**Tethered pipe inspection crawler with a raisable camera**

**Who needs it and why**
- Municipal sewer and water operators survey large pipes that nobody should enter. They buy by tender, keep a crawler for many years and service it themselves.
- The product is a four-wheeled crawler on a tether. It carries a camera head that can be raised, panned and rotated.

**Goals**
- Round pipes of 600 to 800 mm, with the camera on the pipe's axis within 10 mm. Lowest to highest position in 20 s.
- View of the whole wall: pan at least 100° to each side, rotation without end, each full movement in 10 s.
- Full HD video with zoom, and a scale in the picture for measuring cracks.
- 500 m reach. The tether then drags with up to 150 N, steadily, on wet concrete (grip 0.6).
- 0.5 m/s, and turning on the spot on a flat floor.
- 80 mm clearance over silt and displaced joints.

**Limits**
- At most 40 kg.
- Stows in a van bay of 1000 × 420 × 320 mm, connector included.
- IP68, to 5 m of water, in sewage and grit.

**Must fit**
- Tether: 8 mm, two copper cores, earth, one fibre and aramid. It delivers 120 V DC at the crawler, 300 W steadily and 600 W briefly.
- Recovery by the tether with 1 kN.
- Lowering claw: four upturned pegs for 10 mm seats, 86 mm across and 108 mm along. The crawler hangs level.

**Service**
- Wheels come off with hand tools.
- Tyres and bearings are standard trade sizes.

**Cost and making**
- Premium product; reliability outranks price.
- 150 a year.
- The maker is a machine shop that works in small batches. There is no budget for moulds, dies or press tools.

**Design reasoning**

**What the pipe asks for**

In a round pipe the outer tread edges, 180 mm from the middle, touch first. The wheels then stand 53 mm above the invert at 600 mm diameter and 36 mm at 800 mm. With the head's axis 183 mm above the wheels' base, the camera must rise 64 mm in the smaller pipe and 181 mm in the larger.

The tether asks for 150 N, so at a grip of 0.6 the crawler must weigh at least 150 / (0.6 × 9.81) = 25.5 kg. The mass limit is 40 kg, so weight is useful here up to a point.

**Wheels and clearance**

I take pneumatic tyres 4.10/3.50-4, a trade size 280 mm across. The lowest point between them is the 86 mm wheel extension, 97 mm above the floor. A 200 mm tyre on the same axle would leave 57 mm, which fails the 80 mm.

The barrel has no drop centre to lever a tyre over, so the rim is split. Four M5 screws hold the halves together, with their heads against the extension, where nobody can reach them on the crawler. Four M6 bolts from outside only hold the wheel on, so it comes off inflated.

**Two motors, not four**

The crawler steers by running its sides at different speeds. The 32 mm gearmotors lie lengthwise, and each reaches 178 mm from its axle. Two in line would need 356 mm in a 324 mm wheelbase, so one motor a side drives both wheels. Side by side they fill 65 mm of the 68 mm room.

Each motor turns a 2:1 bevel pair on one axle. Five idlers carry the drive to the other; with an odd number both wheels turn the same way. A chain would need a tensioner inside a sealed case. Seven gears of 36 teeth, module 1.5, make six pitches of 54 mm, which is the wheelbase. They are hobbed and case-hardened.

- Steady pull: 2 × 12 N m / 0.14 m = 171 N.
- Turning on the spot: scrub is about 0.6 × 334 N × 0.162 m = 32 N m. Over the 284 mm track that would take 114 N a side, but the tyres grip with only 100 N. So they also slip lengthwise, and a side needs 14 N m at most. The drive gives 25 N m briefly.
- Speed: 45 rpm on a 280 mm tyre is 0.66 m/s.

At 25 N m the bevel teeth push with 25 / 0.0189 = 1.32 kN, 40 mm inboard of the inner bearing. With 27 mm between bearings, that one carries 1.32 × 67 / 27 = 3.3 kN. A double-row 3003, good for 5.4 kN static, goes there; the other axle bearings are 6003s.

**A hull that is ballast**

Hull, lid and side covers hold about 1.5 dm³ of metal. In aluminium they would be 8.7 kg lighter, and the crawler's pull would fall to about 149 N. I mill them from brass C360, which also cuts fast, and nickel-plate them. The covers seat over 2 mm O-ring cord.

Each axle passes two lip seals with grease between them. Hull and head are filled with dry gas at 0.5 bar, which balances 5 m of water.

**Raising the camera**

A parallelogram with 262 mm arms would swing the head 135 mm back as it rises, to behind the front edge of the tyres. A scissor with the same arms lifts straight up. Its feet travel 135 mm and the carriage rises 208 mm. Folded, it lies below the tyre tops.

Flat arms lift badly at first: the ratio is 261 / 22, so an estimated 5 kg on top needs 580 N at the slider, plus the arms' own weight. A Tr10x2 screw gives 770 N, and 1000 N briefly. After the first 10 mm of slider travel the need drops to about 165 N, and at the top to 27 N. A fixed limit of 400 N would there become about 730 N at a head that catches under an obstruction. At the nose, that load would put 1.5 kN on each upper guide screw, 10.5 mm out from its M6 thread, 3.6 kN on each of the neck's pivot screws and 3.8 kN on the upper dowel of each hinge lug; all of these could yield. So the controller counts the height from the home switch and lets the motor's current limit fall with it, which keeps the load at the head within 150 N: 1000 N at the slider at first, 500 N after 10 mm and 82 N at the top. Each guide screw then carries 0.3 kN, which bends its thread to about 300 MPa; A4-70 yields at 450 MPa, so tightening may add 150 MPa at most; that torque has yet to be set. The neck's pivot screws see 0.74 kN and about 200 MPa, the lug dowels 0.8 kN. The screw locks itself, so there is no brake. That keeps the height through a power cut but not the count, as a hex key can turn the screw meanwhile; so after each start the lift first goes down to the home switch. At 9.5 mm/s the stroke takes 14 s.

The outer arms are laser-cut stainless and the inner arm is milled aluminium. All are deepest where they cross.

**A head that turns without end**

The head rolls on a hollow spindle in two 30 × 42 bearings, with a slip ring inside it. The drum pans on two trunnions between the fork's cheeks. Two equal 16 mm gearmotors drive them, at 487:1 for roll and 345:1 for pan.

If the rolling head weighs 2 kg and its centre lies 10 mm off the axis, it needs 0.2 N m plus seal drag; the drive gives 0.7. A drum of 0.8 kg with its centre 10 mm off needs 0.08 N m plus drag; its drive gives 0.45. Slip clutches at 1 and 0.74 N m protect the gears from hands and walls.

The neck folds up by hand. Detents hold it at both ends and give way at 1.8 N m, so an upward knock folds the head. The drum holds a 10× Full HD camera and two lasers 42 mm apart, which are the scale.

**Tether and wiring**

A fork, a cross link and a yoke take the tether's pull into the hull. In a straight pull of 1 kN each pivot screw carries 500 N, 2.8 mm out from its M6 thread, which bends that thread to about 130 MPa. The lead passes through them unloaded.

A 600 W converter makes 36 V. The wheel bridges and the control electronics stand on the lid, with loops that let it down 80 mm while plugged in. Printed PA12 guards keep those loops off the bevel gears. The camera lead rises to the carriage as a coil.

**Made by cutting**

At 150 a year nearly everything is milled, turned or laser-cut from stock. The rims are spun, which needs only a mandrel. Plates that set gear centres get their dowel and motor holes in one set-up.

**Building and servicing it**

Axles get their gears and outer bearings on the bench, then go into the hull before the motors, while an anvil still reaches their inner bearings. The side covers slide over the outer bearings without a press. Lid, connector, lift, head and wheels follow.

An extension holds on a 1:10 cone, and undoing its captive bolt draws it off. The head comes off by two plungers and two pivot screws, once its lead is unplugged.

**Check against the brief**

- Camera on the axis at 600 to 800 mm: 208 mm of rise against 181 is enough, on the same condition as the raising time.
- Raising time: 14 s against 20, but only if the current limit leaves enough for the drive's drag; that isn't shown and is to be tested.
- Pan and rotation: met, 120° each way and endless; 5.3 s for the full pan, 7.5 s a turn.
- Video, zoom and scale: met, Full HD, 10× and laser points 42 mm apart.
- Pull at 500 m: met by reckoning. On wet concrete there are 171 N at the wheels, less some 10 N of rolling drag, and 200 N of grip at 34 kg. The gearheads' 8 N m would make 16 N m a side behind the 2:1 bevels; the 12 N m counted leave 4 for the drag of seals and gears, which is to be measured. If it is more, a slower gearhead would trade spare speed for pull.
- Speed and turning: met at 0.66 m/s; turning is to be tested, as it uses the motors' brief torque.
- Clearance: met, 97 mm.
- Mass: estimated at 34 kg, to be weighed.
- Van bay: met, 897 × 372 × 280 mm.
- IP68 at 5 m: to be tested. The lift's motor housing has no gas fill and sees the full 0.5 bar.
- Supply: missed steadily, with an input rated at 2.6 A × 120 V = 312 W against 300 W. The wheels take 209 W steadily, so the controller must hold back lift or lamps meanwhile. The peak of all loads is 13.8 A × 36 V = 497 W, or 564 W from the tether against 600 W; that is to be tested.
- Recovery at 1 kN: the pivots hold a straight pull. A pull 45° to the side puts about 1.3 kN on one pitch screw; that and the resin round the aramid are to be tested.
- Claw: seats met, 10 mm wide at 86 × 108 mm; level hanging to be tested.
- Service: met, with hex keys, circlip pliers and trade sizes.
- Cost: not costed.

Weak spots remain:

- Hanging level, with the head folded up, the crawler measures about 690 mm across the corners of its tyres. It won't pass a 600 mm manhole that way. The buyer has yet to say which shafts it must go down; narrow ones need gear that lowers it on end.
- The current limit doesn't soften the jolt when a caught head stops the running motor; that is still to be tested. So is the lift's drag: at the top the limit leaves 55 N at the slider for motor, seal and wipers. If the jolt is too hard or the limit too low, the guide screws need a thicker thread than M6, and the neck's pivot screws and the lug dowels must be reckoned again for the higher load.
- The lift screw lies open, with only wipers against grit. Before release it needs a bellows, or a wear test that shows it can do without.
- Nothing but the tether holds the crawler on a slope, and uphill of the manhole not even that: without power it can roll back onto the crew. Before release the wheel drives must get a brake that holds without power, yet slips when the tether hauls the crawler back over a displaced joint. This need is missed, and the model has no such brake. Its room has to be worked out, as only 20 mm lie free behind the right motor and 14 mm behind the left, and so has its slip. That must lie above the 14 N m a side that the tyres' grip can pass on, and below the 25 N m that the gears are reckoned for: 0.09 to 0.16 N m at the motor, less the gears' own drag.
- Fully under water, four tyres of about 4.2 litres each lift some 17 kg, which at least halves the grip. That leaves 100 N of pull at most. Whether the 150 N must be met there is a question for the buyer, still unanswered; if so, the tyres must displace less.

design.py (build123d, millimetres) builds the pieces and their assembly, and ends with product, the parts list, where each made piece names the folder of its shop programs. Its other words: bodies: what moves as one, the first standing still; joins: how the copies of a body hold; joints: a tree, each at 0 in the pose drawn; stops: copies that meet at the end of a range; loops: pins that close a linkage; couples: gears, screws, belts and cables; followers: pushed along until they touch; rolls: how it runs on the floor; cables: drawn only; order: each copy with the way it comes from, and how far; show: about six seconds of the product at work; along: threaded on before the wire is fixed; yearly: how many are made in a year; spec: the ratings, loads, sizes and flows of such a product; drives: what moves each axis; tools: tool points with their payload. Part 1 of 5:

FILE: design.py
"""Tethered four-wheel pipe inspection crawler with scissor lift and pan-and-rotate camera head. It drives toward -y."""

from math import acos, asin, atan, atan2, cos, degrees, hypot, pi, radians, sin, sqrt, tan

from build123d import *


# ---- Shop standards
PITCH = {2: 0.4, 2.5: 0.45, 3: 0.5, 4: 0.7, 5: 0.8, 6: 1, 8: 1.25}
CLEAR = {2: 2.4, 2.5: 2.9, 3: 3.4, 4: 4.5, 5: 5.5, 6: 6.6, 8: 9}
LEAD = 0.5  # lead-in chamfer
PLAY = 0.04  # off the shaft of a slip or running fit
TIGHT = 0.03  # on the shaft of a press fit
DOWEL_FIT = 0.02  # off the hole of a pressed m6 dowel
DOWEL_SLOT = 0.6  # a plate's second dowel stands in a slot that is so much longer than the dowel is thick
SEAT_FIT = 0.01  # off the seat of a pressed outer ring, M7
CORD, GROOVE_W, GROOVE_D = 2, 2.7, 1.5  # cover seals
FINE_CORD, FINE_GROOVE_W, FINE_GROOVE_D, SEAL_LAND = 1.5, 2, 1.1, 1.7  # seals of head and lift; their covers seat metal on metal
PILOT_PIN, PILOT_DEPTH, PILOT_HOLE = (2.5, 6), 3.5, (2.6, 3)  # the dowels that locate those covers
WASHER_T, WASHER_GAP = 1, 0.8  # a rubber sealing washer, free and squeezed
THIN, MEDIUM, THICK = 1.52, 3.04, 4.76  # stainless sheet
BOARD = 1.6

# ---- Wheels; z runs outward along the axle from the tractor's middle
TYRE_R, TYRE_W, TREAD_W, CROWN_R = 140, 88, 75, 110
TREAD_PITCHES, TREAD_DEPTH, TREAD_ROW = 32, 4.5, 12.3
WHEELBASE, HALF_TRACK = 324, 142
RIM_R, RIM_T, RIM_BARREL, RIM_BEND, RIM_FLARE_R, RIM_FLARE, RIM_LIP = 50.8, 2.66, 27, 5, 7, 80, 8  # 4 inch rim
RIM_PILOT, RIM_BOLT_R, RIM_THREAD, VALVE_Z, VALVE_D, CLAMP_R, CLAMP_T, BACKING_T = 30, 30, 15, 15, 9, 42, 7.94, 6.35
RIM_SCREW_ROOM, HUB_BORE, WHEEL_WASHER_T, CIRCLIP, CIRCLIP_GROOVE = (10, 5.5), 24, 4, (20.4, 1.2), (25.2, 1.3)  # the groove is DIN 472's for a 24 bore
EXT_R, EXT_SEAM, GUARD_Z, GUARD_BORE, GUARD_SPIGOT = 43, 71, 56, 68, 76
EXT_END, CLAMP_END = HALF_TRACK - RIM_T - BACKING_T, HALF_TRACK + RIM_T + CLAMP_T

# ---- Tractor; origin in the middle of the front axle
HULL_X, HULL_Z, NOSE, TAIL, HULL_EDGE = 50, 35, 35, 390, 6
ROOM_X, ROOM_END_X, ROOM_FRONT, ROOM_REAR, ROOM_STEP, CEILING, ROOM_R = 34, 28.5, -27, 372, 19.8, 24.5, 7
MODULE, TEETH, GEAR_W, GEAR_Z = 1.5, 36, 9, 40.5
GEAR_PITCH = MODULE * TEETH
GEAR_YS = [k * GEAR_PITCH for k in range(7)]
CUSP_YS = [(k - 0.5) * GEAR_PITCH for k in range(8)]
POCKET_X, POCKET_R, SEAL_R, CUSP_R = 40, 29.5, 32, 8
COVER_T, COVER_SCREW_Z, LID_T, LID_SCREW_X, SCREW_SHIFT, LID_SEAL = 5, 27.5, 6, 44, 6.5, 2.8
COVER_X = HULL_X + COVER_T
AXLE_D, AXLE_BEARING, SEAT_D, BEVEL_SEAT_D = 17, (17, 35, 10), 20, 15
DRIVE_BEARING, DRIVE_WALL = (17, 35, 14), 24.5  # a double-row bearing in a thicker wall takes the overhung bevel wheel
DRIVE_BEARING_Z, INNER_BEARING_Z, SPIGOT_Z, AXLE_END, WHEEL_BOLT = POCKET_X - DRIVE_BEARING[2], POCKET_X - AXLE_BEARING[2], 79, 107, 6
TAPER, DRAW = 1 / 10, 1  # the wheel bolt draws the extension onto a 1:10 cone, which also leads the axle into its seals
SPIGOT_D, WHEEL_KEY_D, HUB_END = AXLE_D - TAPER * (AXLE_END - SPIGOT_Z), 16, AXLE_END + DRAW
KEY, WHEEL_KEY, BEVEL_KEY, MOTOR_KEY = (5, 14), (5, 20), (5, 16), (3, 14)  # DIN 6885 A; the gearhead is sold with a key one size up on its 8 mm shaft
KEY_Z, WHEEL_KEY_Z, BEVEL_KEY_Z, BEVEL_END = 47.5, 94, 3, -6
CARRIER_R, CARRIER_SPIGOT, CARRIER_END, CARRIER_SCREW_R, CARRIER_RING = 33, 41, 78, 25, 56
AXLE_SEAL, AXLE_SEAL_ZS = (17, 28, 5), (67, 72.5)
IDLER_BEARING, IDLER_SPIGOT, IDLER_PIN_END = (10, 26, 8), 8, 53
AXLE_SEAT, IDLER_SEAT = AXLE_BEARING[1] - SEAT_FIT, IDLER_BEARING[1] - SEAT_FIT
CARRIER_SEAT = AXLE_BEARING[1]  # H7: the carrier slides over the 6003 that is pressed onto its axle
MOTOR_X, MOTOR_D, MOTOR_L, MOTOR_FACE, MOTOR_SCREW_R, MOTOR_PILOT = 16.5, 32, 136, 42, 13, 20
BEVEL_TEETH, BEVEL_FACE, BEVEL_BACK, BEVEL_HUB, BEVEL_GRUB_Z, PINION_BACK = (15, 30), 8, 12, 28, 22.5, 36
MOTOR_SHAFT, MOTOR_KEY_Z, PINION_BEARING, PINION_BEARING_Z = (8, 21), 13.5, (17, 30, 7), 11
BRACKET_T, BRACKET_Z, BRACKET_ROOF, BRACKET_LEG, BRACKET_SCREW_XS, BRACKET_SCREW_ZS = 8, 23, 11, -4, (-12, -26), (1, 13)
BRACKET_NOSE, PINION_SEAT = PINION_BEARING_Z + PINION_BEARING[2], PINION_BEARING[1] - SEAT_FIT
GUARD_WALL, GUARD_GAP, GUARD_CUP, GUARD_SHELF, GUARD_LIP, GUARD_SCREW_XS, GUARD_SCREW_Y = 1.3, 0.3, 25.5, 15, -20, (2, 23.5), 37
BRICK, BRICK_AT, BRICK_HOLES = (37, 58, 13), (2, 97), (26.16, 47.24)  # DOSA quarter brick, inserts at 1.03 x 1.86 inch
BRICK_PIN_ROW, BRICK_PIN_X, BRICK_PIN, BRICK_PIN_HOLE, BRICK_STANDOFF, INLET_SIZE, FIBRE_PORT = 25.4, 7.62, (1.5, 4.5), 1.9, (5.5, 1.5), (38, 70), (4, 7, 8)
RESISTOR, RESISTOR_AT, RESISTOR_HOLE = (16, 21, 5), (10, 191), 6  # TO-247; its screw lies 6 from the end
CLAW_X, CLAW_YS, CLAW_SEAT = 43, (GEAR_YS[2], GEAR_YS[4]), (10, 4)  # seats for the pegs of the lowering claw, either side of the centre of mass
BOARD_SIZE, BOARD_YS, BOARD_HOLES, BOSS_D, BOSS_H = (60, 106), (107, 217), (50, 96), 8, 3
CAMERA_GLAND, LIFT_GLAND, DECK_VALVE, EYE_Y, EARTH_Y, BRIDGE_AT = (-16, 358), (6, 358), (19.5, 347), 380, 364, (14, 11)

# ---- Lift; origin on the hull's top above the front axle
ARM, ARM_H, PIVOT_Y, LOW, HIGH, TRAVEL = 262, 15, 312, 13, 35, 135
ARM_END, INNER_BELLY, OUTER_BELLY, OUTER_FOOT = 27, (24, 52), (26, 40), 18  # the arms are deepest where they cross: depth and length of that part
FOLDED = degrees(asin((HIGH - LOW) / ARM))
FOOT_Y = PIVOT_Y - ARM * cos(radians(FOLDED))
CROSS = ((FOOT_Y + PIVOT_Y) / 2, (LOW + HIGH) / 2)
PIN_D, BUSH, SLOT_W, ARM_PIN = 8, (8, 10, 5), 10.2, 18
BASE_Y, BASE_END, BASE_T, RAIL_X, RAIL_T, RAIL_FRONT, RAIL_REAR, RAIL_END = 27.5, 322, 3, 46, 5, 28, 22, 198
RAIL_NOTCH_YS, RAIL_NOTCH_W, RAIL_NOTCH_Z = (108, 122), 4.5, 23.5
BASE_SCREW_X, BASE_DOWELS, EAR_X, EAR_W, EAR_R, DRAIN_MOUTH = 41.8, [(22, 36), (0, 190)], 25, 12, 8, 16
TRACK_X, TRACK_W, TRACK_H, TRACK_YS = 30.5, 6.5, 14, (40, RAIL_END)
INNER_X, INNER_T, INNER_BOSS, INNER_TIP, WEB, WEB_T, OUTER_X = 24.5, 5.5, 14, 17.5, (122, 190), 3.5, 25
SCREW_Z, SCREW_TIP, SCREW_D, SCREW_SPIGOT = 17, 34, 10, (7, 8)  # Tr10x2; the spigot lies under the thread's root
LIFT_BEARING, LIFT_SEAL, LIFT_MOTOR, LIFT_MOTOR_SHAFT, LIFT_MOTOR_PILOT, LIFT_MOTOR_SCREW_R = (10, 26, 12), (14, 22, 6), (26, 95), (6, 14), 12, 9
SHAFT_Y, SCREW_PIN_Y, SEAL_COVER_Y, HOUSING_Y, THRUST_Y, DOG_Y, LIFT_MOTOR_Y, HOUSING_END = 195.5, 198.5, 201.5, 208.5, 210, 229.2, 234, 332
HOUSING_X, HOUSING_H, KEEL_X, MOTOR_WALL, NUT_ROOM, HOUSING_SCREW, HOUSING_RING, CAP_GLAND = 18, 34, 10, 3, 23, (15, 11), 29, (LIFT_GLAND[0], -6)
LIFT_SEAT = LIFT_BEARING[1] - SEAT_FIT
SLIDER_L, SLIDER_H, NUT_D, NUT_FLANGE, NUT_SCREW_X, WIPER, HOME_X, HOME_MAGNET = 18, 22, 14, 6, 10.5, (15, 3), -18, (8, 4)
CARRIAGE_X, CARRIAGE_WALL, CARRIAGE_Y, CARRIAGE_BLOCK, CARRIAGE_END = 37.5, 5, 26, 41, 324
BLOCK_Z, WALL_Z, DECK_UNDER, DECK, NOTCH_XS = 15, 26, 43.3, 48, (-14, 21.5)
TOP, TOP_R, HOOD_Y, HOOD_TOP, HOOD_SLOPE, HOOD_NOSE, LEAD_X, LEAD_W = 56, 110, 120, 57, 30, 134, -16, 7
HOOD_TAIL_X, HOOD_WAIST = 31.5, (278, 290)  # the cover narrows toward its tail
SOCKET_X, SOCKET_Y, SOCKET_Z = -5.5, 84, 36.5
FOLD_Y, FOLD_Z, LUG_R, LUG_FRONT, LUG_LOW, LUG_YS, LUG_ZS, LUG_PIN, LUG_DOWEL_DEPTH = 6, 36, 9, -16, 10, (30.5, 37), (19.5, 36.5), 4, 5.5
LUG_DOWELS, LUG_SCREWS = list(zip(LUG_YS, LUG_ZS)), list(zip(LUG_YS[::-1], LUG_ZS))
INDEX_AHEAD, INDEX_BELOW, INDEX_D, INDEX_THREAD, INDEX_STROKE, INDEX_SEAT = 12, 14, 4, 8, 2, (2, 4, 1.2)  # a detent in each lug holds the fold at both ends, and gives way at 1.8 N m
INDEX_AT = (FOLD_Y - INDEX_AHEAD, FOLD_Z - INDEX_BELOW)

# ---- Head; origin where roll and pan axes cross, z forward, x along the pan axis
HEAD_Y, HEAD_Z, ROLL, PAN, PAN_RANGE = -147, 183, 45, 56, 120
HEAD_R, FORK_REAR, FORK_ROOT, FORK_NOSE, TIP, WEDGE_Y = 52.5, -76, -48, 33, 43, 27.5
CHEEK_IN, CHEEK_FLOOR, CHEEK_OUT, CHEEK_END, CHEEK_POCKET = 29, 32, 38, 28, (20, -71, 23)
CHEEK_SCREW_Y, CHEEK_SCREW_ZS, CHEEK_SCREW_SEAT = 25.5, [-70 + 30 * k for k in range(4)], 41.3
CAP_SCREW, CAP_LAMP, GAP_LAMP_X, CAP_BOARD_SCREW, CAP_WIRE_X, CAP_WIRE_D, CAP_ROOM = (34.5, 28.7), (37.5, 7), 46, (36, 16.5), 35, 6.5, 4.2
NOSE_SEAM = (0.8, 0.4)  # width and depth of the seam that runs round each cheek where its cover ends
CAP_PIN, CHEEK_PIN, PLATE_PIN, PLATE_SEAL = (32.5, 35.5), (30, -25), (22, 9.5), (26.7, 34.7)
OPTIC, OPTIC_DOME, OPTIC_HOLE, GAP_OPTIC = (12, 3), 2.5, 10, (3, 4)
VALVE_AT, VALVE_POCKET, VALVE_FLOOR, VALVE_ROOM, FILL_Z, VALVE_SCREW_Z = (33.6, -64), (6.4, 16), 32, 3, -60, -66.5
DRUM_R, DRUM_X, DRUM_FACE, PLATE_T, RIBS, RIB_PITCH, RIB_GROOVE = 46, 28.5, 32, 7, 13, 4, 1.5
PLATE_Z = DRUM_FACE - PLATE_T
LAMP_Y, LAMP_PITCH, LASER_X, LASER, PLATE_SCREW, CAMERA_SCREW = 25, 16.3, 21, (6, 14), (23, 14), (9.5, 14)
LENS_D, LENS_LIP, WINDOW, LAMP_BOARD = 23, (18.5, 1), (26, 3), (44, 10)
RIB_SEAM, RIB_SCREW_XS, RIB_SCREW_Z, RIB_SCREW_SEAT = (-23, 2, 38), (16, 21.5), -9, 42  # the seam that ends the ribs: place, width, floor; two blanking screws
CAMERA, CAMERA_BARREL, CAMERA_FRONT, CAMERA_HOLE_ZS, DRUM_ROOM_X, DRUM_FLOOR = (28, 38, 48), 20, 17, (-12, 8), 18.5, -33
TRUNNION_D, TRUNNION_END, TRUNNION_FLAT, TRUNNION_BEARING, TRUNNION_SEAL = 12, 19, 5.3, (12, 21, 5), (12, 21, 4)
FINE, PINION_TEETH, PAN_TEETH, ROLL_TEETH = 0.8, 20, 44, 62
PAN_GEAR_X, PAN_GEAR_BORE, FINE_W, STOP_R, PINION_OFFSET = 39.6, 6, 3.5, 20, 7.2
PAN_IDLER_SHOULDER = 5.5  # leaves the pan idler end play over its washer
PAN_IDLER_Z, PAN_MESH, PAN_MOTOR_ANGLE = -FINE * PAN_TEETH, FINE * (PAN_TEETH + PINION_TEETH) / 2, 20
PAN_MOTOR = (-PAN_MESH * sin(radians(PAN_MOTOR_ANGLE)), PAN_IDLER_Z - PAN_MESH * cos(radians(PAN_MOTOR_ANGLE)))
PAN_PLATE_SCREWS, PAN_PLATE_PINS, WIRE_WAY, HEAD_BOARD = [(4, -52.5), (4, -66)], [(4.5, -59.25), (-16, -51)], (13.5, -57), (36, -63, -14.5)
SMALL_MOTOR, SMALL_SCREW_R, SMALL_PILOT = (16, 44), 5.5, 6
ROLL_MOTOR_Y = FINE * (ROLL_TEETH + PINION_TEETH) / 2
SPINDLE_BEARING, SPINDLE_SEAL, SPINDLE_BEARING_ZS = (30, 42, 7), (32, 42, 4), (-88, -97)
SPINDLE_SEAT, TRUNNION_SEAT = SPINDLE_BEARING[1] - SEAT_FIT, TRUNNION_BEARING[1] - SEAT_FIT
FLANGE_D, FLANGE_T, FORK_SCREW, FLANGE_RING, SPINDLE_BORE, SPINDLE_THREAD, SPINDLE_END = 54, 4, (8, 21.5), 30, 23, 28, -105.8
ROLL_GEAR_Z, NUT_Z, NUT_R, NUT_HOLE_R, SPRING_ROOM = -101, -101.6, 19.5, 16.8, (19.2, 1.4)
RING_FRONT, NECK_FRONT, NECK_PILOT, NECK_FLOOR, NECK_CHIN, NECK_WIRES, NECK_DEEP = -76.5, -90, 54, -108.5, -111, -141, -155
NECK_X, NECK_BOTTOM, NECK_HEEL, NECK_RECESS, RECESS_ROOF, NECK_SLOT, NECK_GLAND_Y, PURGE_Z = 37.2, -6, 14, -146, 21, -164, 12, -139
RING_SCREWS, ROLL_PLATE_SCREW, ROLL_PLATE_PIN, SLIP_SCREW_R = [(30, 22), (-30, 22), (23.5, -23.5), (-23.5, -23.5)], (17, 19), (17.5, 13), 8.5
DECK_Z = TYRE_R + HULL_Z
NECK_HINGE = (DECK_Z + FOLD_Z - HEAD_Z, HEAD_Y - FOLD_Y)
NECK_R = TOP - FOLD_Z

# ---- Cable connector; origin on the hull's rear face, level with the pitch hinge
# The tail lead leaves the hull 30 below that hinge, so its 137 of free length suit every angle and it bends no tighter than 45.
CONNECTOR_Z, TAIL_GLAND_Z, TAIL_GLAND, TAIL_LEAD = 12, -18, (10, 6, 12, 13), 5  # gland: thread, its length, flats, height
LINK, LINK_GAP, EAR_T, CONNECTOR_EAR_R, LINK_TIP_R, LEAD_WAY = 15, 0.3, 5, 12, 10, 8
FORK_FOOT, FORK_BACK, FORK_SCREWS, HINGE_SPAN, LINK_SLOTS = 11.5, 58, (9.5, 17), 48, (42, 31)
PITCH_Y = FORK_BACK + LINK
EAR_OUT = LINK + LINK_GAP + EAR_T
YOKE_R, YOKE_WAIST, YOKE_PLATE, YOKE_END, YOKE_FLOOR, YOKE_THREAD, PLUG_D, PLUG_END, INSERT_D = 24, (16, 20), 41, 65, 40, 30, 22, 123, 16
YOKE_SEAT, YOKE_WELL, EARTH_BAND = 33, 20, (14.4, 4)  # the gland lies in a well, so that the lead bends freely about the yaw hinge

# ---- Sockets, each in its board's x and y
DRIVE_SOCKETS = {"supply": (-10, -33), "link": (-10, -16), "right motor": (-10, 2), "left motor": (-10, 20), "brake": (-23, 31)}
INLET_SOCKETS = {"tether": (13, -12), "output": (0, 31.5)}
CONTROL_SOCKETS = {"right encoder": (21, -28), "left encoder": (7, -28), "link": (11, -14), "transceiver": (12, 4), "lift": (11, 20), "camera": (12, 36), "lift home": (-6, -28)}
HEAD_SOCKETS = {"slip ring": (-11.3, -47), "far lamps": (-2.5, -47), "pan motor": (9, -47), "drum": (-10.3, -19.5), "near lamps": (13.5, -19.5)}
NECK_ROOM_X, JUNCTION, JUNCTION_AT = 10, (5, 14, 10), (5.5, 12)
COIL_D, COIL_TURNS, COIL_ZS = 30, 3, (37, 53.2)

UP = (Align.CENTER, Align.CENTER, Align.MIN)
DOWN = (Align.CENTER, Align.CENTER, Align.MAX)
SIGNS = (1, -1)


# ================================================================ features
def facing(way, points):
    """Places at the points, each with its z along the way."""
    return [Plane(p, z_dir=way).location for p in points]


def corners(x, y):
    return [(a * x, b * y) for a in SIGNS for b in SIGNS]


def polar(r, count, first=0):
    return [(r * cos(radians(first + 360 * k / count)), r * sin(radians(first + 360 * k / count))) for k in range(count)]


def hole(places, d, depth, lead=0):
    """Holes that go down from each place, with a 90 degree lead-in."""
    with Locations(*places):
        Cylinder(d / 2, depth, align=DOWN, mode=Mode.SUBTRACT)
        if lead:
            Cone(d / 2, d / 2 + lead, lead, align=DOWN, mode=Mode.SUBTRACT)


def tapped(places, d, depth):
    """Blind threads; the core hole runs three pitches further."""
    hole(places, d, depth)
    hole(places, round(d - PITCH[d], 2), depth + 3 * PITCH[d])


def countersunk(places, d, depth):
    """Clearance holes for ISO 10642 heads."""
    hole(places, CLEAR[d], depth, (2.24 * d - CLEAR[d]) / 2)


def dowelled(pins, d, thickness):
    """A reamed hole for the first dowel places a plate; a slot for the second, which points at the first, keeps it from turning."""
    (x0, y0), (x1, y1) = pins
    hole([(x0, y0, thickness)], d + DOWEL_FIT, thickness)
    with BuildSketch(mode=Mode.PRIVATE) as s:
        with Locations((x1, y1)):
            SlotOverall(d + DOWEL_SLOT, d + PLAY, rotation=degrees(atan2(y1 - y0, x1 - x0)))
    prism(s.sketch, Plane.XY, 0, thickness, Mode.SUBTRACT)


def chamfered(points):
    """The corners of a profile; a third number breaks that corner by so much."""
    out = []
    for before, p, after in zip(points[-1:] + points[:-1], points, points[1:] + points[:1]):
        for q in (before, after) if len(p) > 2 else (None,):
            f = p[2] / hypot(q[0] - p[0], q[1] - p[1]) if q else 0
            out.append((p[0] + f * (q[0] - p[0]), p[1] + f * (q[1] - p[1])) if q else tuple(p))
    return out


def turned(profile):
    """Revolves a profile of (radius, z) about z."""
    revolve(Plane.XZ * Face(Wire.make_polygon(chamfered(profile))), Axis.Z)


def outline(points):
    """A flat face through the points; a third number rounds that corner."""
    with BuildSketch(mode=Mode.PRIVATE) as s:
        with BuildLine():
            Polyline(*[p[:2] for p in points], close=True)
        make_face()
        for p in points:
            if len(p) > 2:
                fillet(s.vertices().sort_by_distance((p[0], p[1], 0))[0], p[2])
    return s.sketch


def oblong(x0, x1, y0, y1, r):
    return outline([(x0, y0, r), (x1, y0, r), (x1, y1, r), (x0, y1, r)])


def prism(face, plane, start, end, mode=Mode.ADD):
    """Extrudes a face that is drawn on the plane, between two heights above it."""
    extrude(plane.offset(start) * face, end - start, dir=plane.z_dir, mode=mode)


def grown(face, by):
    with BuildSketch(mode=Mode.PRIVATE) as s:
        add(face)
        offset(amount=by)
    return s.sketch


def fine_groove(line):
    """The groove for a 1.5 mm cord along the rim of a face."""
    return grown(line, FINE_GROOVE_W / 2) - grown(line, -FINE_GROOVE_W / 2)


def disc(d):
    with BuildSketch(mode=Mode.PRIVATE) as s:
        Circle(d / 2)
    return s.sketch


def half_tooth(teeth, module, r, backlash):
    """Half the angle that a 20 degree involute tooth fills at the radius r."""
    base, involute = teeth * module / 2 * cos(radians(20)), lambda a: tan(a) - a
    return (pi / 2 - backlash / module) / teeth + involute(radians(20)) - involute(acos(min(base / r, 1)))


def gear_outline(module, teeth):
    """A spur gear with a tooth on +x."""
    tip, root = module * (teeth / 2 + 1), module * (teeth / 2 - 1.25)
    foot = max(root, module * teeth / 2 * cos(radians(20)))
    edges = []
    for k in range(teeth):
        at = lambda r, a: (r * cos(2 * pi * k / teeth + a), r * sin(2 * pi * k / teeth + a))
        flank = lambda r, side: at(r, side * half_tooth(teeth, module, r, backlash(module)))
        for side in SIGNS:
            edges.append(Edge.make_three_point_arc(flank(foot, side), flank(0.6 * foot + 0.4 * tip, side), flank(tip, side)))
            if foot > root:
                edges.append(Edge.make_line(flank(root, side), flank(foot, side)))
        edges.append(Edge.make_three_point_arc(flank(tip, -1), at(tip, 0), flank(tip, 1)))
        edges.append(Edge.make_three_point_arc(flank(root, 1), at(root, pi / teeth), at(root, 2 * pi / teeth - half_tooth(teeth, module, root, backlash(module)))))
    return Face(Wire(edges))


def backlash(module):
    return round(0.08 * module, 2)


def meshed(turn, teeth, mate, toward):
    """The turn of a gear with `mate` teeth that lies in the direction `toward` of one turned by `turn`."""
    return toward + 180 + 180 / mate - (turn - toward) * teeth / mate


def key_seat(z, d, key):
    """A DIN 6885 seat on the +x side of a shaft along z."""
    with BuildSketch(mode=Mode.PRIVATE) as s:
        with Locations((0, z)):
            SlotOverall(key[1], key[0], rotation=90)
    prism(s.sketch, Plane.YZ, key_floor(d, key), d, Mode.SUBTRACT)


def key_floor(d, key):
    return d / 2 - (key[0] + 1) / 2


def keyway_top(d, key):
    return key_floor(d, key) + key[0] + 0.3


def keyway(d, key, z0, z1):
    with Locations((keyway_top(d, key) / 2, 0, z0)):
        Box(keyway_top(d, key), key[0], z1 - z0, align=UP, mode=Mode.SUBTRACT)


# ================================================================ tractor
SIDE = Plane((0, 0, 0), x_dir=(0, 0, 1), z_dir=(-1, 0, 0))  # x up, y aft, z outward
HALVES = [Location(), Pos(0, WHEELBASE, 0) * Rot(0, 0, 180)]  # the two sides are alike, turned end for end
SIDES = [half * SIDE.location for half in HALVES]
AXLE_YS, IDLER_YS = (0, WHEELBASE), GEAR_YS[1:-1]
COVER_SCREWS = [(s * COVER_SCREW_Z, y) for s in SIGNS for y in CUSP_YS]
END_ROOMS = [(-DRIVE_WALL, ROOM_END_X), (-ROOM_END_X, DRIVE_WALL)]  # from wall to wall at the front axle, and at the rear one
LID_SCREWS = [(s * LID_SCREW_X, y + SCREW_SHIFT) for s in SIGNS for y in CUSP_YS]
BASE_SCREWS = [(s * BASE_SCREW_X, CUSP_YS[k] + SCREW_SHIFT) for s in SIGNS for k in (2, 6)]  # the rear pair holds the base down beside the ears of the fixed pivots
BRACKET_SCREWS = [(x, z) for x in BRACKET_SCREW_XS for z in BRACKET_SCREW_ZS]
BRACKET_STOP = (sum(BRACKET_SCREW_XS) / 2, BRACKET_NOSE + 2)  # a dowel that the bracket is slid against sets the bevel mesh
BRICK_INSERTS, BRICK_PINS = corners(BRICK_HOLES[0] / 2, BRICK_HOLES[1] / 2), corners(BRICK_PIN_X, BRICK_PIN_ROW)
BRICK_SCREWS = [(BRICK_AT[0] + x, BRICK_AT[1] + y) for x, y in BRICK_INSERTS]
CONNECTOR_SCREWS = [(x, CONNECTOR_Z + z) for x, z in corners(*FORK_SCREWS)]
CARRIER_SCREWS = polar(CARRIER_SCREW_R, 4, 45)
BOARD_SCREWS = corners(BOARD_HOLES[0] / 2, BOARD_HOLES[1] / 2)


def on_sides(points, z):
    return [side * Pos(x, y, z) for side in SIDES for x, y in points]


def under_ceiling(points, drop=0.0):
    """Places that face down over both motor brackets, from a bracket's x and z."""
    return [half * Pos(x, MOTOR_FACE - z, CEILING - drop) * Rot(180, 0, 0) for half in HALVES for x, z in points]


def gear_case(grow=0.0):
    """The line of the side cover's seal round the gear train, grown by so much."""
    with BuildSketch(mode=Mode.PRIVATE) as s:
        with Locations(*[(0, y) for y in GEAR_YS]):
            Circle(SEAL_R + grow)
        fillet([v for v in s.vertices() if any(abs(v.Y - y) < 0.01 for y in CUSP_YS)], CUSP_R - grow)
    return s.sketch


def hull_mouth(grow=0.0):
    """The line of the lid's seal."""
    out = LID_SEAL + grow
    return oblong(-ROOM_X - out, ROOM_X + out, ROOM_FRONT - out, ROOM_REAR + out, ROOM_R + out)


def make_hull():
    with BuildPart() as p:
        prism(outline([(-NOSE, -HULL_Z), (TAIL, -HULL_Z), (TAIL, HULL_Z), (-NOSE, HULL_Z, HULL_EDGE)]), Plane.YZ, -HULL_X, HULL_X)
        for xs, ys in zip(END_ROOMS, ((ROOM_FRONT, WHEELBASE / 2), (WHEELBASE / 2, ROOM_REAR))):
            prism(oblong(*xs, *ys, ROOM_R), Plane.XY, -HULL_Z, CEILING, Mode.SUBTRACT)
        prism(oblong(-ROOM_X, ROOM_X, ROOM_STEP, WHEELBASE - ROOM_STEP, ROOM_R), Plane.XY, -HULL_Z, CEILING, Mode.SUBTRACT)
        prism(hull_mouth(GROOVE_W / 2) - hull_mouth(-GROOVE_W / 2), Plane.XY, -HULL_Z, GROOVE_D - HULL_Z, Mode.SUBTRACT)
        for side in SIDES:
            prism(gear_case(POCKET_R - SEAL_R), Plane(side), POCKET_X, HULL_X, Mode.SUBTRACT)
            prism(gear_case(GROOVE_W / 2) - gear_case(-GROOVE_W / 2), Plane(side), HULL_X - GROOVE_D, HULL_X, Mode.SUBTRACT)
        for y, size, wall in zip(AXLE_YS, (DRIVE_BEARING, AXLE_BEARING), (DRIVE_WALL, ROOM_END_X)):
            hole(on_sides([(0, y)], POCKET_X), AXLE_SEAT, size[2], LEAD)
            hole(on_sides([(0, y)], POCKET_X), size[1] - 5, POCKET_X - wall)
        hole(on_sides([(0, y) for y in IDLER_YS], POCKET_X), IDLER_SPIGOT, POCKET_X - ROOM_X, LEAD)
        tapped(under_ceiling(BRACKET_SCREWS), 4, 6.1)
        hole(under_ceiling([BRACKET_STOP]), 4 - DOWEL_FIT, 6)
        tapped(facing((0, 0, -1), [(*RESISTOR_AT, CEILING)]), 3, 6)
        countersunk(on_sides(BRICK_SCREWS, POCKET_X), 3, POCKET_X - ROOM_X)
        tapped(on_sides(COVER_SCREWS, HULL_X), 4, 8.2)
        tapped(facing((0, 0, -1), [(x, y, -HULL_Z) for x, y in LID_SCREWS]), 4, 7.2)
        tapped([(x, y, HULL_Z) for x, y in BASE_SCREWS], 4, 8.2)
        hole([(x, y, HULL_Z) for x, y in BASE_DOWELS], 4 - DOWEL_FIT, 7.5, 0.3)
        hole([(*CAMERA_GLAND, HULL_Z)], 12, HULL_Z - CEILING)  # M12 x 1.5
        hole([(*DECK_VALVE, HULL_Z), (*LIFT_GLAND, HULL_Z)], 8, HULL_Z - CEILING)  # M8 x 1
        tapped([(0, EYE_Y, HULL_Z)], 8, 15)
        hole(facing((0, 1, 0), [(0, TAIL, TAIL_GLAND_Z)]), TAIL_GLAND[0], TAIL - ROOM_REAR)  # M10 x 1
        tapped(facing((0, 1, 0), [(x, TAIL, z) for x, z in CONNECTOR_SCREWS]), 5, 10)
    return p.part


def make_side_cover():
    with BuildPart() as p:
        prism(oblong(-HULL_Z, HULL_Z, -NOSE, WHEELBASE + NOSE, HULL_EDGE), Plane.XY, 0, COVER_T)
        for y in AXLE_YS:
            hole([(0, y, COVER_T)], CARRIER_SPIGOT, COVER_T, LEAD)
            with BuildSketch(Plane.XY.offset(COVER_T)):
                with Locations((0, y)):
                    Circle(CARRIER_RING / 2 + CORD / 2 + GROOVE_W / 2)
                    Circle(CARRIER_RING / 2 + CORD / 2 - GROOVE_W / 2, mode=Mode.SUBTRACT)
            extrude(amount=-GROOVE_D, mode=Mode.SUBTRACT)
            countersunk(facing((0, 0, -1), [(a, y + b, 0) for a, b in CARRIER_SCREWS]), 3, COVER_T)
        countersunk([(x, y, COVER_T) for x, y in COVER_SCREWS], 4, COVER_T)
        hole(facing((0, 0, -1), [(0, y, 0) for y in IDLER_YS]), IDLER_BEARING[0] + 0.05, IDLER_PIN_END - HULL_X + 0.3, 0.3)
    return p.part


def make_lid():
    with BuildPart() as p:
        prism(oblong(-HULL_X, HULL_X, -NOSE, TAIL, 2), Plane.XY, -LID_T, 0)
        bosses = [(x, mid + y) for mid in BOARD_YS for x, y in BOARD_SCREWS]
        for (x0, x1), ys in zip(END_ROOMS, ((ROOM_FRONT + 0.2, ROOM_FRONT + 2 * BOSS_D), (ROOM_REAR - 2 * BOSS_D, ROOM_REAR - 0.2))):  # pilots
            prism(oblong(x0 + 0.2, x1 - 0.2, *ys, ROOM_R), Plane.XY, 0, BOSS_H)
        with Locations(*bosses):
            Cylinder(BOSS_D / 2, BOSS_H, align=UP)
        tapped([(x, y, BOSS_H) for x, y in [*bosses, (0, EARTH_Y)]], 3, 5.5)
        countersunk(facing((0, 0, -1), [(x, y, -LID_T) for x, y in LID_SCREWS]), 4, LID_T)
        hole(facing((0, 0, -1), [(s * CLAW_X, y, -LID_T) for s in SIGNS for y in CLAW_YS]), *CLAW_SEAT, LEAD)  # the hull's walls stand on their floors
    return p.part


CARRIER = [(CARRIER_SEAT / 2, HULL_X + 1, LEAD), (CARRIER_SPIGOT / 2 - PLAY / 2, HULL_X + 1, LEAD), (CARRIER_SPIGOT / 2 - PLAY / 2, COVER_X),
           (CARRIER_R, COVER_X, 0.3), (CARRIER_R, CARRIER_END, 1), (AXLE_SEAL[1] / 2, CARRIER_END, LEAD), (AXLE_SEAL[1] / 2, AXLE_SEAL_ZS[0]),
           (12.5, AXLE_SEAL_ZS[0]), (12.5, COVER_X + 10.6), (15, COVER_X + 10.6), (15, COVER_X + 10.1), (CARRIER_SEAT / 2, COVER_X + 10.1)]


def make_seal_carrier():
    with BuildPart() as p:
        turned(CARRIER)
        tapped(facing((0, 0, -1), [(x, y, COVER_X) for x, y in CARRIER_SCREWS]), 3, 6)
    return p.part


def axle_profile(driven):
    inner = [(0, BEVEL_END), (BEVEL_SEAT_D / 2 - 0.01, BEVEL_END, LEAD), (BEVEL_SEAT_D / 2 - 0.01, BEVEL_BACK), (AXLE_D / 2, BEVEL_BACK, 0.3)] if driven \
        else [(0, INNER_BEARING_Z - 1), (AXLE_D / 2, INNER_BEARING_Z - 1, LEAD)]
    return inner + [(AXLE_D / 2, POCKET_X), (SEAT_D / 2 - 0.01, POCKET_X, 0.3), (SEAT_D / 2 - 0.01, COVER_X, 0.3), (AXLE_D / 2, COVER_X),
                    (AXLE_D / 2, SPIGOT_Z), (SPIGOT_D / 2, AXLE_END, LEAD), (0, AXLE_END)]


def axle(driven):
    with BuildPart() as p:
        turned(axle_profile(driven))
        key_seat(KEY_Z, SEAT_D, KEY)
        key_seat(WHEEL_KEY_Z, WHEEL_KEY_D, WHEEL_KEY)
        if driven:
            key_seat(BEVEL_KEY_Z, BEVEL_SEAT_D, BEVEL_KEY)
        tapped([(0, 0, AXLE_END)], WHEEL_BOLT, 14)
    return p.part


def make_stub_axle():
    return axle(False)


def make_drive_axle():
    return axle(True)


GEAR_TIP = MODULE * (TEETH / 2 + 1)
AXLE_GEAR = [(SEAT_D / 2, POCKET_X + 0.1, LEAD), (14, POCKET_X + 0.1), (14, GEAR_Z), (GEAR_TIP, GEAR_Z), (GEAR_TIP, GEAR_Z + GEAR_W),
             (14, GEAR_Z + GEAR_W), (14, COVER_X - 0.1, 0.3), (SEAT_D / 2, COVER_X - 0.1, LEAD)]
IDLER_GEAR = [(11.5, GEAR_Z), (GEAR_TIP, GEAR_Z), (GEAR_TIP, GEAR_Z + GEAR_W), (IDLER_SEAT / 2, GEAR_Z + GEAR_W, LEAD),
              (IDLER_SEAT / 2, GEAR_Z + 1), (11.5, GEAR_Z + 1)]
IDLER_PIN = [(0, ROOM_X + 0.2), ((IDLER_SPIGOT + TIGHT) / 2, ROOM_X + 0.2, LEAD), ((IDLER_SPIGOT + TIGHT) / 2, POCKET_X), (6.8, POCKET_X), (6.8, GEAR_Z + 1),
             (IDLER_BEARING[0] / 2, GEAR_Z + 1), (IDLER_BEARING[0] / 2, IDLER_PIN_END, LEAD), (0, IDLER_PIN_END)]


def toothed(profile, module, teeth):
    """A turned blank with spur teeth cut through its rim."""
    turned(profile)
    prism(gear_outline(module, teeth), Plane.XY, min(q[1] for q in profile) - 1, max(q[1] for q in profile) + 1, Mode.INTERSECT)


def make_axle_gear():
    with BuildPart() as p:
        toothed(AXLE_GEAR, MODULE, TEETH)
        keyway(SEAT_D, KEY, POCKET_X, COVER_X)
    return p.part


def make_idler_gear():
    with BuildPart() as p:
        toothed(IDLER_GEAR, MODULE, TEETH)
    return p.part


def make_idler_pin():
    with BuildPart() as p:
        turned(IDLER_PIN)
    return p.part


MOTOR_SCREWS = polar(MOTOR_SCREW_R, 4, 45)


def bracket_section(half):
    """An L that fits between the hull's walls; the leads pass under its roof."""
    eave = CEILING - BRACKET_ROOF
    return outline([(half, -BRACKET_Z, 1), (half, CEILING, 1), (-half, CEILING, 1), (-half, eave, 1), (BRACKET_LEG, eave, 4.2), (BRACKET_LEG, -BRACKET_Z, 1)])


def make_motor_bracket():
    """x across the hull, y up, z toward the bevel pinion; the motor's face lies at z = 0. It is screwed to the hull's ceiling through the lid's opening."""
    with BuildPart() as p:
        prism(bracket_section(ROOM_X - 0.03), Plane.XY, -BRACKET_T / 2, BRACKET_T / 2)
        prism(bracket_section(ROOM_X - 1), Plane.XY, BRACKET_T / 2, BRACKET_NOSE)
        hole([(MOTOR_X, 0, BRACKET_NOSE)], PINION_SEAT, PINION_BEARING[2], LEAD)
        hole([(MOTOR_X, 0, BRACKET_NOSE)], PINION_BEARING[1] - 4, BRACKET_NOSE - BRACKET_T / 2)
        hole([(MOTOR_X + x, y, BRACKET_NOSE) for x, y in MOTOR_SCREWS], 6, BRACKET_NOSE - BRACKET_T / 2)
        hole(facing((0, 0, -1), [(MOTOR_X, 0, -BRACKET_T / 2)]), MOTOR_D + 0.4, BRACKET_T / 2, 0.3)
        hole(facing((0, 0, -1), [(MOTOR_X, 0, 0)]), MOTOR_PILOT, BRACKET_T / 2, 0.3)
        hole([(MOTOR_X + x, y, BRACKET_T / 2) for x, y in MOTOR_SCREWS], CLEAR[3], BRACKET_T / 2)
        hole(facing((0, 1, 0), [(x, CEILING, z) for x, z in BRACKET_SCREWS]), CLEAR[4], BRACKET_ROOF)
        tapped(facing((0, -1, 0), [(x, -BRACKET_Z, MOTOR_FACE - GUARD_SCREW_Y) for x in GUARD_SCREW_XS]), 3, 6.5)
    return p.part


def make_gear_guard():
    """A tray round the front axle's bevel gears, which the bracket closes. The leads pass in the channel between its shelf and its lip."""
    left, right, front, rear = GUARD_GAP - DRIVE_WALL, ROOM_END_X - GUARD_GAP, ROOM_FRONT + GUARD_GAP, MOTOR_FACE - BRACKET_NOSE - GUARD_GAP
    floor, shelf, step, top = GUARD_WALL - GUARD_CUP, -GUARD_SHELF - GUARD_WALL, BRACKET_LEG + GUARD_WALL, CEILING - BRACKET_ROOF + 2.5
    with BuildPart() as p:
        prism(outline([(GUARD_LIP, -GUARD_CUP), (right, -GUARD_CUP), (right, top), (left, top), (left, shelf), (BRACKET_LEG, shelf), (BRACKET_LEG, floor), (GUARD_LIP, floor)]), Plane.XZ, -rear, -front)
        prism(outline([(left, front, ROOM_R), (right, front, ROOM_R), (right, rear), (left, rear)]), Plane.XY, -GUARD_CUP, top, Mode.INTERSECT)
        prism(outline([(step, floor), (right, floor), (right, top), (left, top), (left, -GUARD_SHELF), (step, -GUARD_SHELF)]), Plane.XZ, GUARD_WALL - rear, -front - GUARD_WALL, Mode.SUBTRACT)
        with Locations((step, rear, -BRACKET_Z)):  # open toward the pinion
            Box(right - step, GUARD_WALL, top + BRACKET_Z, align=(Align.MIN, Align.MAX, Align.MIN), mode=Mode.SUBTRACT)
        prism(outline([(step, rear), (right, rear), (right, MOTOR_FACE, 3), (step, MOTOR_FACE, 3)]), Plane.XY, -GUARD_CUP, -BRACKET_Z)  # tongue
        hole([(x, GUARD_SCREW_Y, -BRACKET_Z) for x in GUARD_SCREW_XS], CLEAR[3], GUARD_CUP - BRACKET_Z)
    return p.part


# ================================================================ wheels
RIM_BOLTS, RIM_SCREWS = polar(RIM_BOLT_R, 4, 45), polar(RIM_BOLT_R, 4)  # the bolts hold the wheel on its extension, the screws hold the rim together
GUARD_RING = [(GUARD_BORE / 2, GUARD_Z, LEAD), (EXT_R, GUARD_Z, 1), (EXT_R, EXT_SEAM, LEAD), ((GUARD_SPIGOT + 3 * TIGHT) / 2, EXT_SEAM),
              ((GUARD_SPIGOT + 3 * TIGHT) / 2, SPIGOT_Z - 0.5, LEAD), (GUARD_BORE / 2, SPIGOT_Z - 0.5, LEAD)]
# Undone, the wheel bolt's head pushes a second washer against the circlip, and so draws the extension off its cone.
PILOT_END, PULLER_Z = CLAMP_END - 1, HUB_END + WHEEL_WASHER_T + WHEEL_BOLT + 0.5
CIRCLIP_ZS = (PULLER_Z + WHEEL_WASHER_T, PULLER_Z + WHEEL_WASHER_T + CIRCLIP_GROOVE[1])
EXTENSION = [(AXLE_D / 2, SPIGOT_Z, LEAD), (GUARD_SPIGOT / 2, SPIGOT_Z), (GUARD_SPIGOT / 2, EXT_SEAM, LEAD), (EXT_R, EXT_SEAM, LEAD), (EXT_R, EXT_END, 1),
             (RIM_PILOT / 2 - 0.15, EXT_END), (RIM_PILOT / 2 - 0.15, PILOT_END, 1), (HUB_BORE / 2, PILOT_END, LEAD), (HUB_BORE / 2, CIRCLIP_ZS[1]),
             *[(CIRCLIP_GROOVE[0] / 2, z) for z in CIRCLIP_ZS[::-1]], (HUB_BORE / 2, CIRCLIP_ZS[0]), (HUB_BORE / 2, HUB_END), ((SPIGOT_D - TAPER * DRAW) / 2, HUB_END)]
WHEEL_WASHER = [(CLEAR[WHEEL_BOLT] / 2, HUB_END, 0.3), *[(HUB_BORE / 2 - 0.3, HUB_END + z, LEAD) for z in (0, WHEEL_WASHER_T)], (CLEAR[WHEEL_BOLT] / 2, HUB_END + WHEEL_WASHER_T, 0.3)]


def make_guard_ring():
    with BuildPart() as p:
        turned(GUARD_RING)
    return p.part


def make_extension():
    with BuildPart() as p:
        turned(EXTENSION)
        keyway(WHEEL_KEY_D, WHEEL_KEY, SPIGOT_Z, HUB_END)
        tapped([(x, y, EXT_END) for x, y in RIM_BOLTS], 6, RIM_THREAD)
        hole([(x, y, EXT_END) for x, y in RIM_SCREWS], *RIM_SCREW_ROOM)  # hides the rim screws' heads
    return p.part


def make_wheel_washer():
    with BuildPart() as p:
        turned(WHEEL_WASHER)
    return p.part


def rim_plate(thickness, screw_hole):
    with BuildPart() as p:
        Cylinder(CLAMP_R, thickness, align=UP)
        hole([(0, 0, thickness)], RIM_PILOT, thickness)
        hole([(x, y, thickness) for x, y in RIM_BOLTS], CLEAR[6], thickness)
        hole([(x, y, thickness) for x, y in RIM_SCREWS], screw_hole, thickness)
    return p.part


def make_rim_clamp():
    """It backs the outer rim half against the tyre's 2 bar, and is tapped for the rim screws."""
    return rim_plate(CLAMP_T, 5)  # M5


def make_rim_backing():
    """It backs the inner rim half, so a wheel comes off whole and inflated."""
    return rim_plate(BACKING_T, CLEAR[5])


def rim_line(out):
    """The rim half's profile from the pilot to the lip, `out` from its inner face: line, arc, line, arc, line."""
    r, a = RIM_R - RIM_T, radians(RIM_FLARE)
    bend = lambda t: (r - RIM_BEND + (RIM_BEND + out) * sin(t), RIM_T + RIM_BEND - (RIM_BEND + out) * cos(t))
    flare = lambda t: (r + RIM_FLARE_R - (RIM_FLARE_R - out) * cos(t), RIM_BARREL + (RIM_FLARE_R - out) * sin(t))
    return [(RIM_PILOT / 2, RIM_T - out), bend(0), bend(pi / 4), bend(pi / 2), flare(0), flare(a / 2), flare(a),
            (flare(a)[0] + RIM_LIP * sin(a), flare(a)[1] + RIM_LIP * cos(a))]


def rim_half(valve):
    with BuildPart() as p:
        with BuildSketch(Plane.XZ):
            with BuildLine():
                for q in (rim_line(0), rim_line(RIM_T)):
                    Line(q[0], q[1])
                    ThreePointArc(*q[1:4])
                    Line(q[3], q[4])
                    ThreePointArc(*q[4:7])
                    Line(q[6], q[7])
                for k in (0, -1):
                    Line(rim_line(0)[k], rim_line(RIM_T)[k])
            make_face()
        revolve(axis=Axis.Z)
        hole([(x, y, RIM_T) for x, y in RIM_BOLTS], CLEAR[6], RIM_T)
        hole([(x, y, RIM_T) for x, y in RIM_SCREWS], CLEAR[5], RIM_T)
        if valve:
            hole(facing((1, 0, 0), [(RIM_R + 1, 0, VALVE_Z)]), VALVE_D, 6)
    return p.part


def make_rim_half():
    return rim_half(True)


def make_inner_rim_half():
    return rim_half(False)


def crown(z, below=0.0):
    return (TYRE_R - CROWN_R + sqrt((CROWN_R - below) ** 2 - z * z), z)


def air_room(wall=0.0):
    """The section of the room inside the tyre, less a wall."""
    with BuildSketch(mode=Mode.PRIVATE) as s:
        with BuildLine():
            top, side = (TYRE_R - 10 - wall, 0), (100, TYRE_W / 2 - 5 - wall)
            shoulder, toe = (124 - 0.8 * wall, 27 - 0.6 * wall), (RIM_R + wall, 22 - wall)
            flip = lambda q: (q[0], -q[1])
            ThreePointArc(shoulder, top, flip(shoulder))
            for f in (tuple, flip):
                ThreePointArc(f(shoulder), f(side), f((62, 26 - wall)))
                Line(f((62, 26 - wall)), f(toe))
            Line(toe, flip(toe))
        make_face()
    return s.sketch

def make_tyre():
    """Star blocks in five rows with tie bars between them; shoulder lugs run down the sidewall."""
    step, half = 360 / TREAD_PITCHES, TREAD_W / 2
    bead, flip = rim_line(RIM_T), lambda q: (q[0], -q[1])
    with BuildSketch() as casing:
        with BuildLine():
            edge, wall = crown(half - 7, TREAD_DEPTH), (118, half + 2)
            ThreePointArc(edge, crown(0, TREAD_DEPTH), flip(edge))
            for f in (tuple, flip):
                ThreePointArc(f(edge), f((126, half - 1.5)), f(wall))
                ThreePointArc(f(wall), f((96, TYRE_W / 2)), f(bead[7]))
                Line(f(bead[7]), f(bead[6]))
                ThreePointArc(*map(f, bead[6:3:-1]))
            Line(bead[4], flip(bead[4]))
        make_face()
        add(air_room(), mode=Mode.SUBTRACT)

    def skin(below):
        with BuildPart() as band:
            with BuildSketch(Plane.XZ):
                with BuildLine():
                    rim = crown(half, below)
                    ThreePointArc(rim, crown(0, below), flip(rim))
                    for f in (tuple, flip):
                        Polyline(*map(f, (rim, (113, half + 5), (112, half), (125.5, half - 8))))
                    ThreePointArc((125.5, half - 8), (TYRE_R - 8, 0), (125.5, 8 - half))
                make_face()
            revolve(axis=Axis.Z)
        return band.part

    def block(face, within):
        with BuildPart() as one:
            prism(face, Plane.YZ, 105, TYRE_R + 1)
            add(within, mode=Mode.INTERSECT)
        return one.part

    def star(z):
        tips = [(11.8, z), (0, z + 10.6), (-11.8, z), (0, z - 10.6)]
        waist = lambda a, b: (0.42 * (a[0] + b[0]), z + 0.42 * (a[1] + b[1] - 2 * z))
        return Face(Wire([Edge.make_three_point_arc(a, waist(a, b), b) for a, b in zip(tips, tips[1:] + tips[:1])]))

    high, low, blocks = skin(0), skin(TREAD_DEPTH / 2), []
    for row in range(-2, 3):
        one = block(star(row * TREAD_ROW), high)
        blocks += [Rot(0, 0, s * step / 2) * one for s in SIGNS] if row % 2 else [one]
    for s in SIGNS:
        lug = [(0, half - 11), (3, half - 6), (6.5, half - 3.5), (6.5, half + 6), (-6.5, half + 6), (-6.5, half - 3.5), (-3, half - 6)]
        one = block(outline([(y, s * z) for y, z in lug]), high)
        blocks += [Rot(0, 0, k * step / 2) * one for k in SIGNS]
        for row in range(-3, 3):
            bar = Pos(0, (row + 0.5) * TREAD_ROW) * Rot(0, 0, 42 * s * (-1) ** row) * outline(board_corners(9.6, 2.6))
            blocks.append(Rot(0, 0, s * step / 4) * block(bar, low))
    first = Plane.XZ.rotated((0, 0, -step / 2))
    with BuildPart() as pitch:
        revolve(first * casing.sketch, Axis.Z, step)
        with BuildPart(mode=Mode.PRIVATE) as wedge:
            revolve(first * outline([(40, -TYRE_W), (2 * TYRE_R, -TYRE_W), (2 * TYRE_R, TYRE_W), (40, TYRE_W)]), Axis.Z, step)
        add([one & wedge.part for one in blocks])
    seam = lambda f: f.geom_type == GeomType.PLANE and abs(abs(degrees(atan2(f.center().Y, f.center().X))) - step / 2) < 1e-4
    faces = [f for f in pitch.faces() if not seam(f)]
    return Part([Solid(Shell([Rot(0, 0, k * step) * f for k in range(TREAD_PITCHES) for f in faces]))])


def make_inner_tube():
    with BuildPart() as p:
        revolve(Plane.XZ * (air_room() - air_room(1.2)), Axis.Z)
        with BuildLine(Plane.XZ) as stem:
            FilletPolyline((RIM_R + 0.6, VALVE_Z), (39, VALVE_Z), (39, VALVE_Z + 20), radius=6)
        with BuildSketch(Plane.YZ.offset(RIM_R + 0.6)):
            with Locations((0, VALVE_Z)):
                Circle(3.8)
        sweep(path=stem.line)
    return p.part


# ================================================================ lift
HOUSING_SCREWS = [(s * 14.5, y) for s in SIGNS for y in (HOUSING_Y + 18, BASE_END - 28)]
LIFT_MOTOR_SCREWS, HOUSING_FOOT, LIFT_MOTOR_BORE = polar(LIFT_MOTOR_SCREW_R, 4, 45), SCREW_Z - BASE_T, LIFT_MOTOR[0] + 0.5
HOOD_SCREWS = [[(x, y) for x in (-5, 11)] for y in (160, 298)]
LID_SEATS = [(s * x, y, z) for s in SIGNS for x, ys, z in ((31.5, (32, 114), 49.8), (24, (36, 110), 51.8)) for y in ys]
SOCKET_SCREWS = [(SOCKET_X, SOCKET_Y + 10), (SOCKET_X, SOCKET_Y + 18)]


def across(x, y, z):
    """A place on each side, facing outward."""
    return [Plane((s * x, y, z), z_dir=(s, 0, 0)).location for s in SIGNS]


def guide_slot(z):
    with BuildSketch(mode=Mode.PRIVATE) as s:
        with Locations((FOOT_Y + TRAVEL / 2, z)):
            SlotOverall(TRAVEL + BUSH[1], SLOT_W)
    return s.sketch


def make_lift_base():
    out = RAIL_X + RAIL_T
    with BuildPart() as p:
        prism(oblong(-out, out, BASE_Y, BASE_END, 1), Plane.XY, 0, BASE_T)
        rail = outline([(BASE_Y + 1, BASE_T), (RAIL_END, BASE_T), (RAIL_END, RAIL_REAR, 6), (BASE_Y + 1, RAIL_FRONT, 8)])
        ear = outline([(PIVOT_Y - EAR_R, BASE_T), (PIVOT_Y + EAR_R, BASE_T), (PIVOT_Y + EAR_R, LOW + EAR_R, 6), (PIVOT_Y - EAR_R, LOW + EAR_R, 6)])
        for s in SIGNS:
            prism(rail, Plane.YZ, *sorted((s * RAIL_X, s * out)))
            prism(oblong(*sorted((s * TRACK_X, s * (TRACK_X + TRACK_W))), *TRACK_YS, 1), Plane.XY, BASE_T, TRACK_H)  # carries and stops the roller next to the arm
            prism(ear, Plane.YZ, *sorted((s * EAR_X, s * (EAR_X + EAR_W))))
        prism(guide_slot(LOW), Plane.YZ, -out, out, Mode.SUBTRACT)
        with Locations(*[(0, y, RAIL_NOTCH_Z) for y in RAIL_NOTCH_YS]):
            Box(2 * out, RAIL_NOTCH_W, RAIL_FRONT, align=UP, mode=Mode.SUBTRACT)
        hole(across(EAR_X + EAR_W, PIVOT_Y, LOW), PIN_D - DOWEL_FIT, EAR_W, LEAD)
        prism(oblong(-28, 28, 56, 170, 10), Plane.XY, 0, BASE_T, Mode.SUBTRACT)  # drain
        prism(oblong(-DRAIN_MOUTH, DRAIN_MOUTH, 0, FOOT_Y + DRAIN_MOUTH, 1), Plane.XY, 0, BASE_T, Mode.SUBTRACT)  # its mouth lets the silt out over the nose
        prism(oblong(-HOUSING_X - 3, HOUSING_X + 3, SHAFT_Y, HOUSING_Y + 1, 4.2), Plane.XY, 0, BASE_T, Mode.SUBTRACT)  # for the seal cover
        prism(oblong(-KEEL_X - 0.1, KEEL_X + 0.1, SEAL_COVER_Y, BASE_END + 5, 1), Plane.XY, 0, BASE_T, Mode.SUBTRACT)  # for the housing's keel
        hole([(x, y, BASE_T) for x, y in BASE_SCREWS], CLEAR[4], BASE_T)
        hole([(x, y, BASE_T) for x, y in BASE_DOWELS], 4.1, BASE_T)
        countersunk(facing((0, 0, -1), [(x, y, 0) for x, y in HOUSING_SCREWS]), 3, BASE_T)
    return p.part


def housing_seal():
    return disc(HOUSING_RING + FINE_CORD)
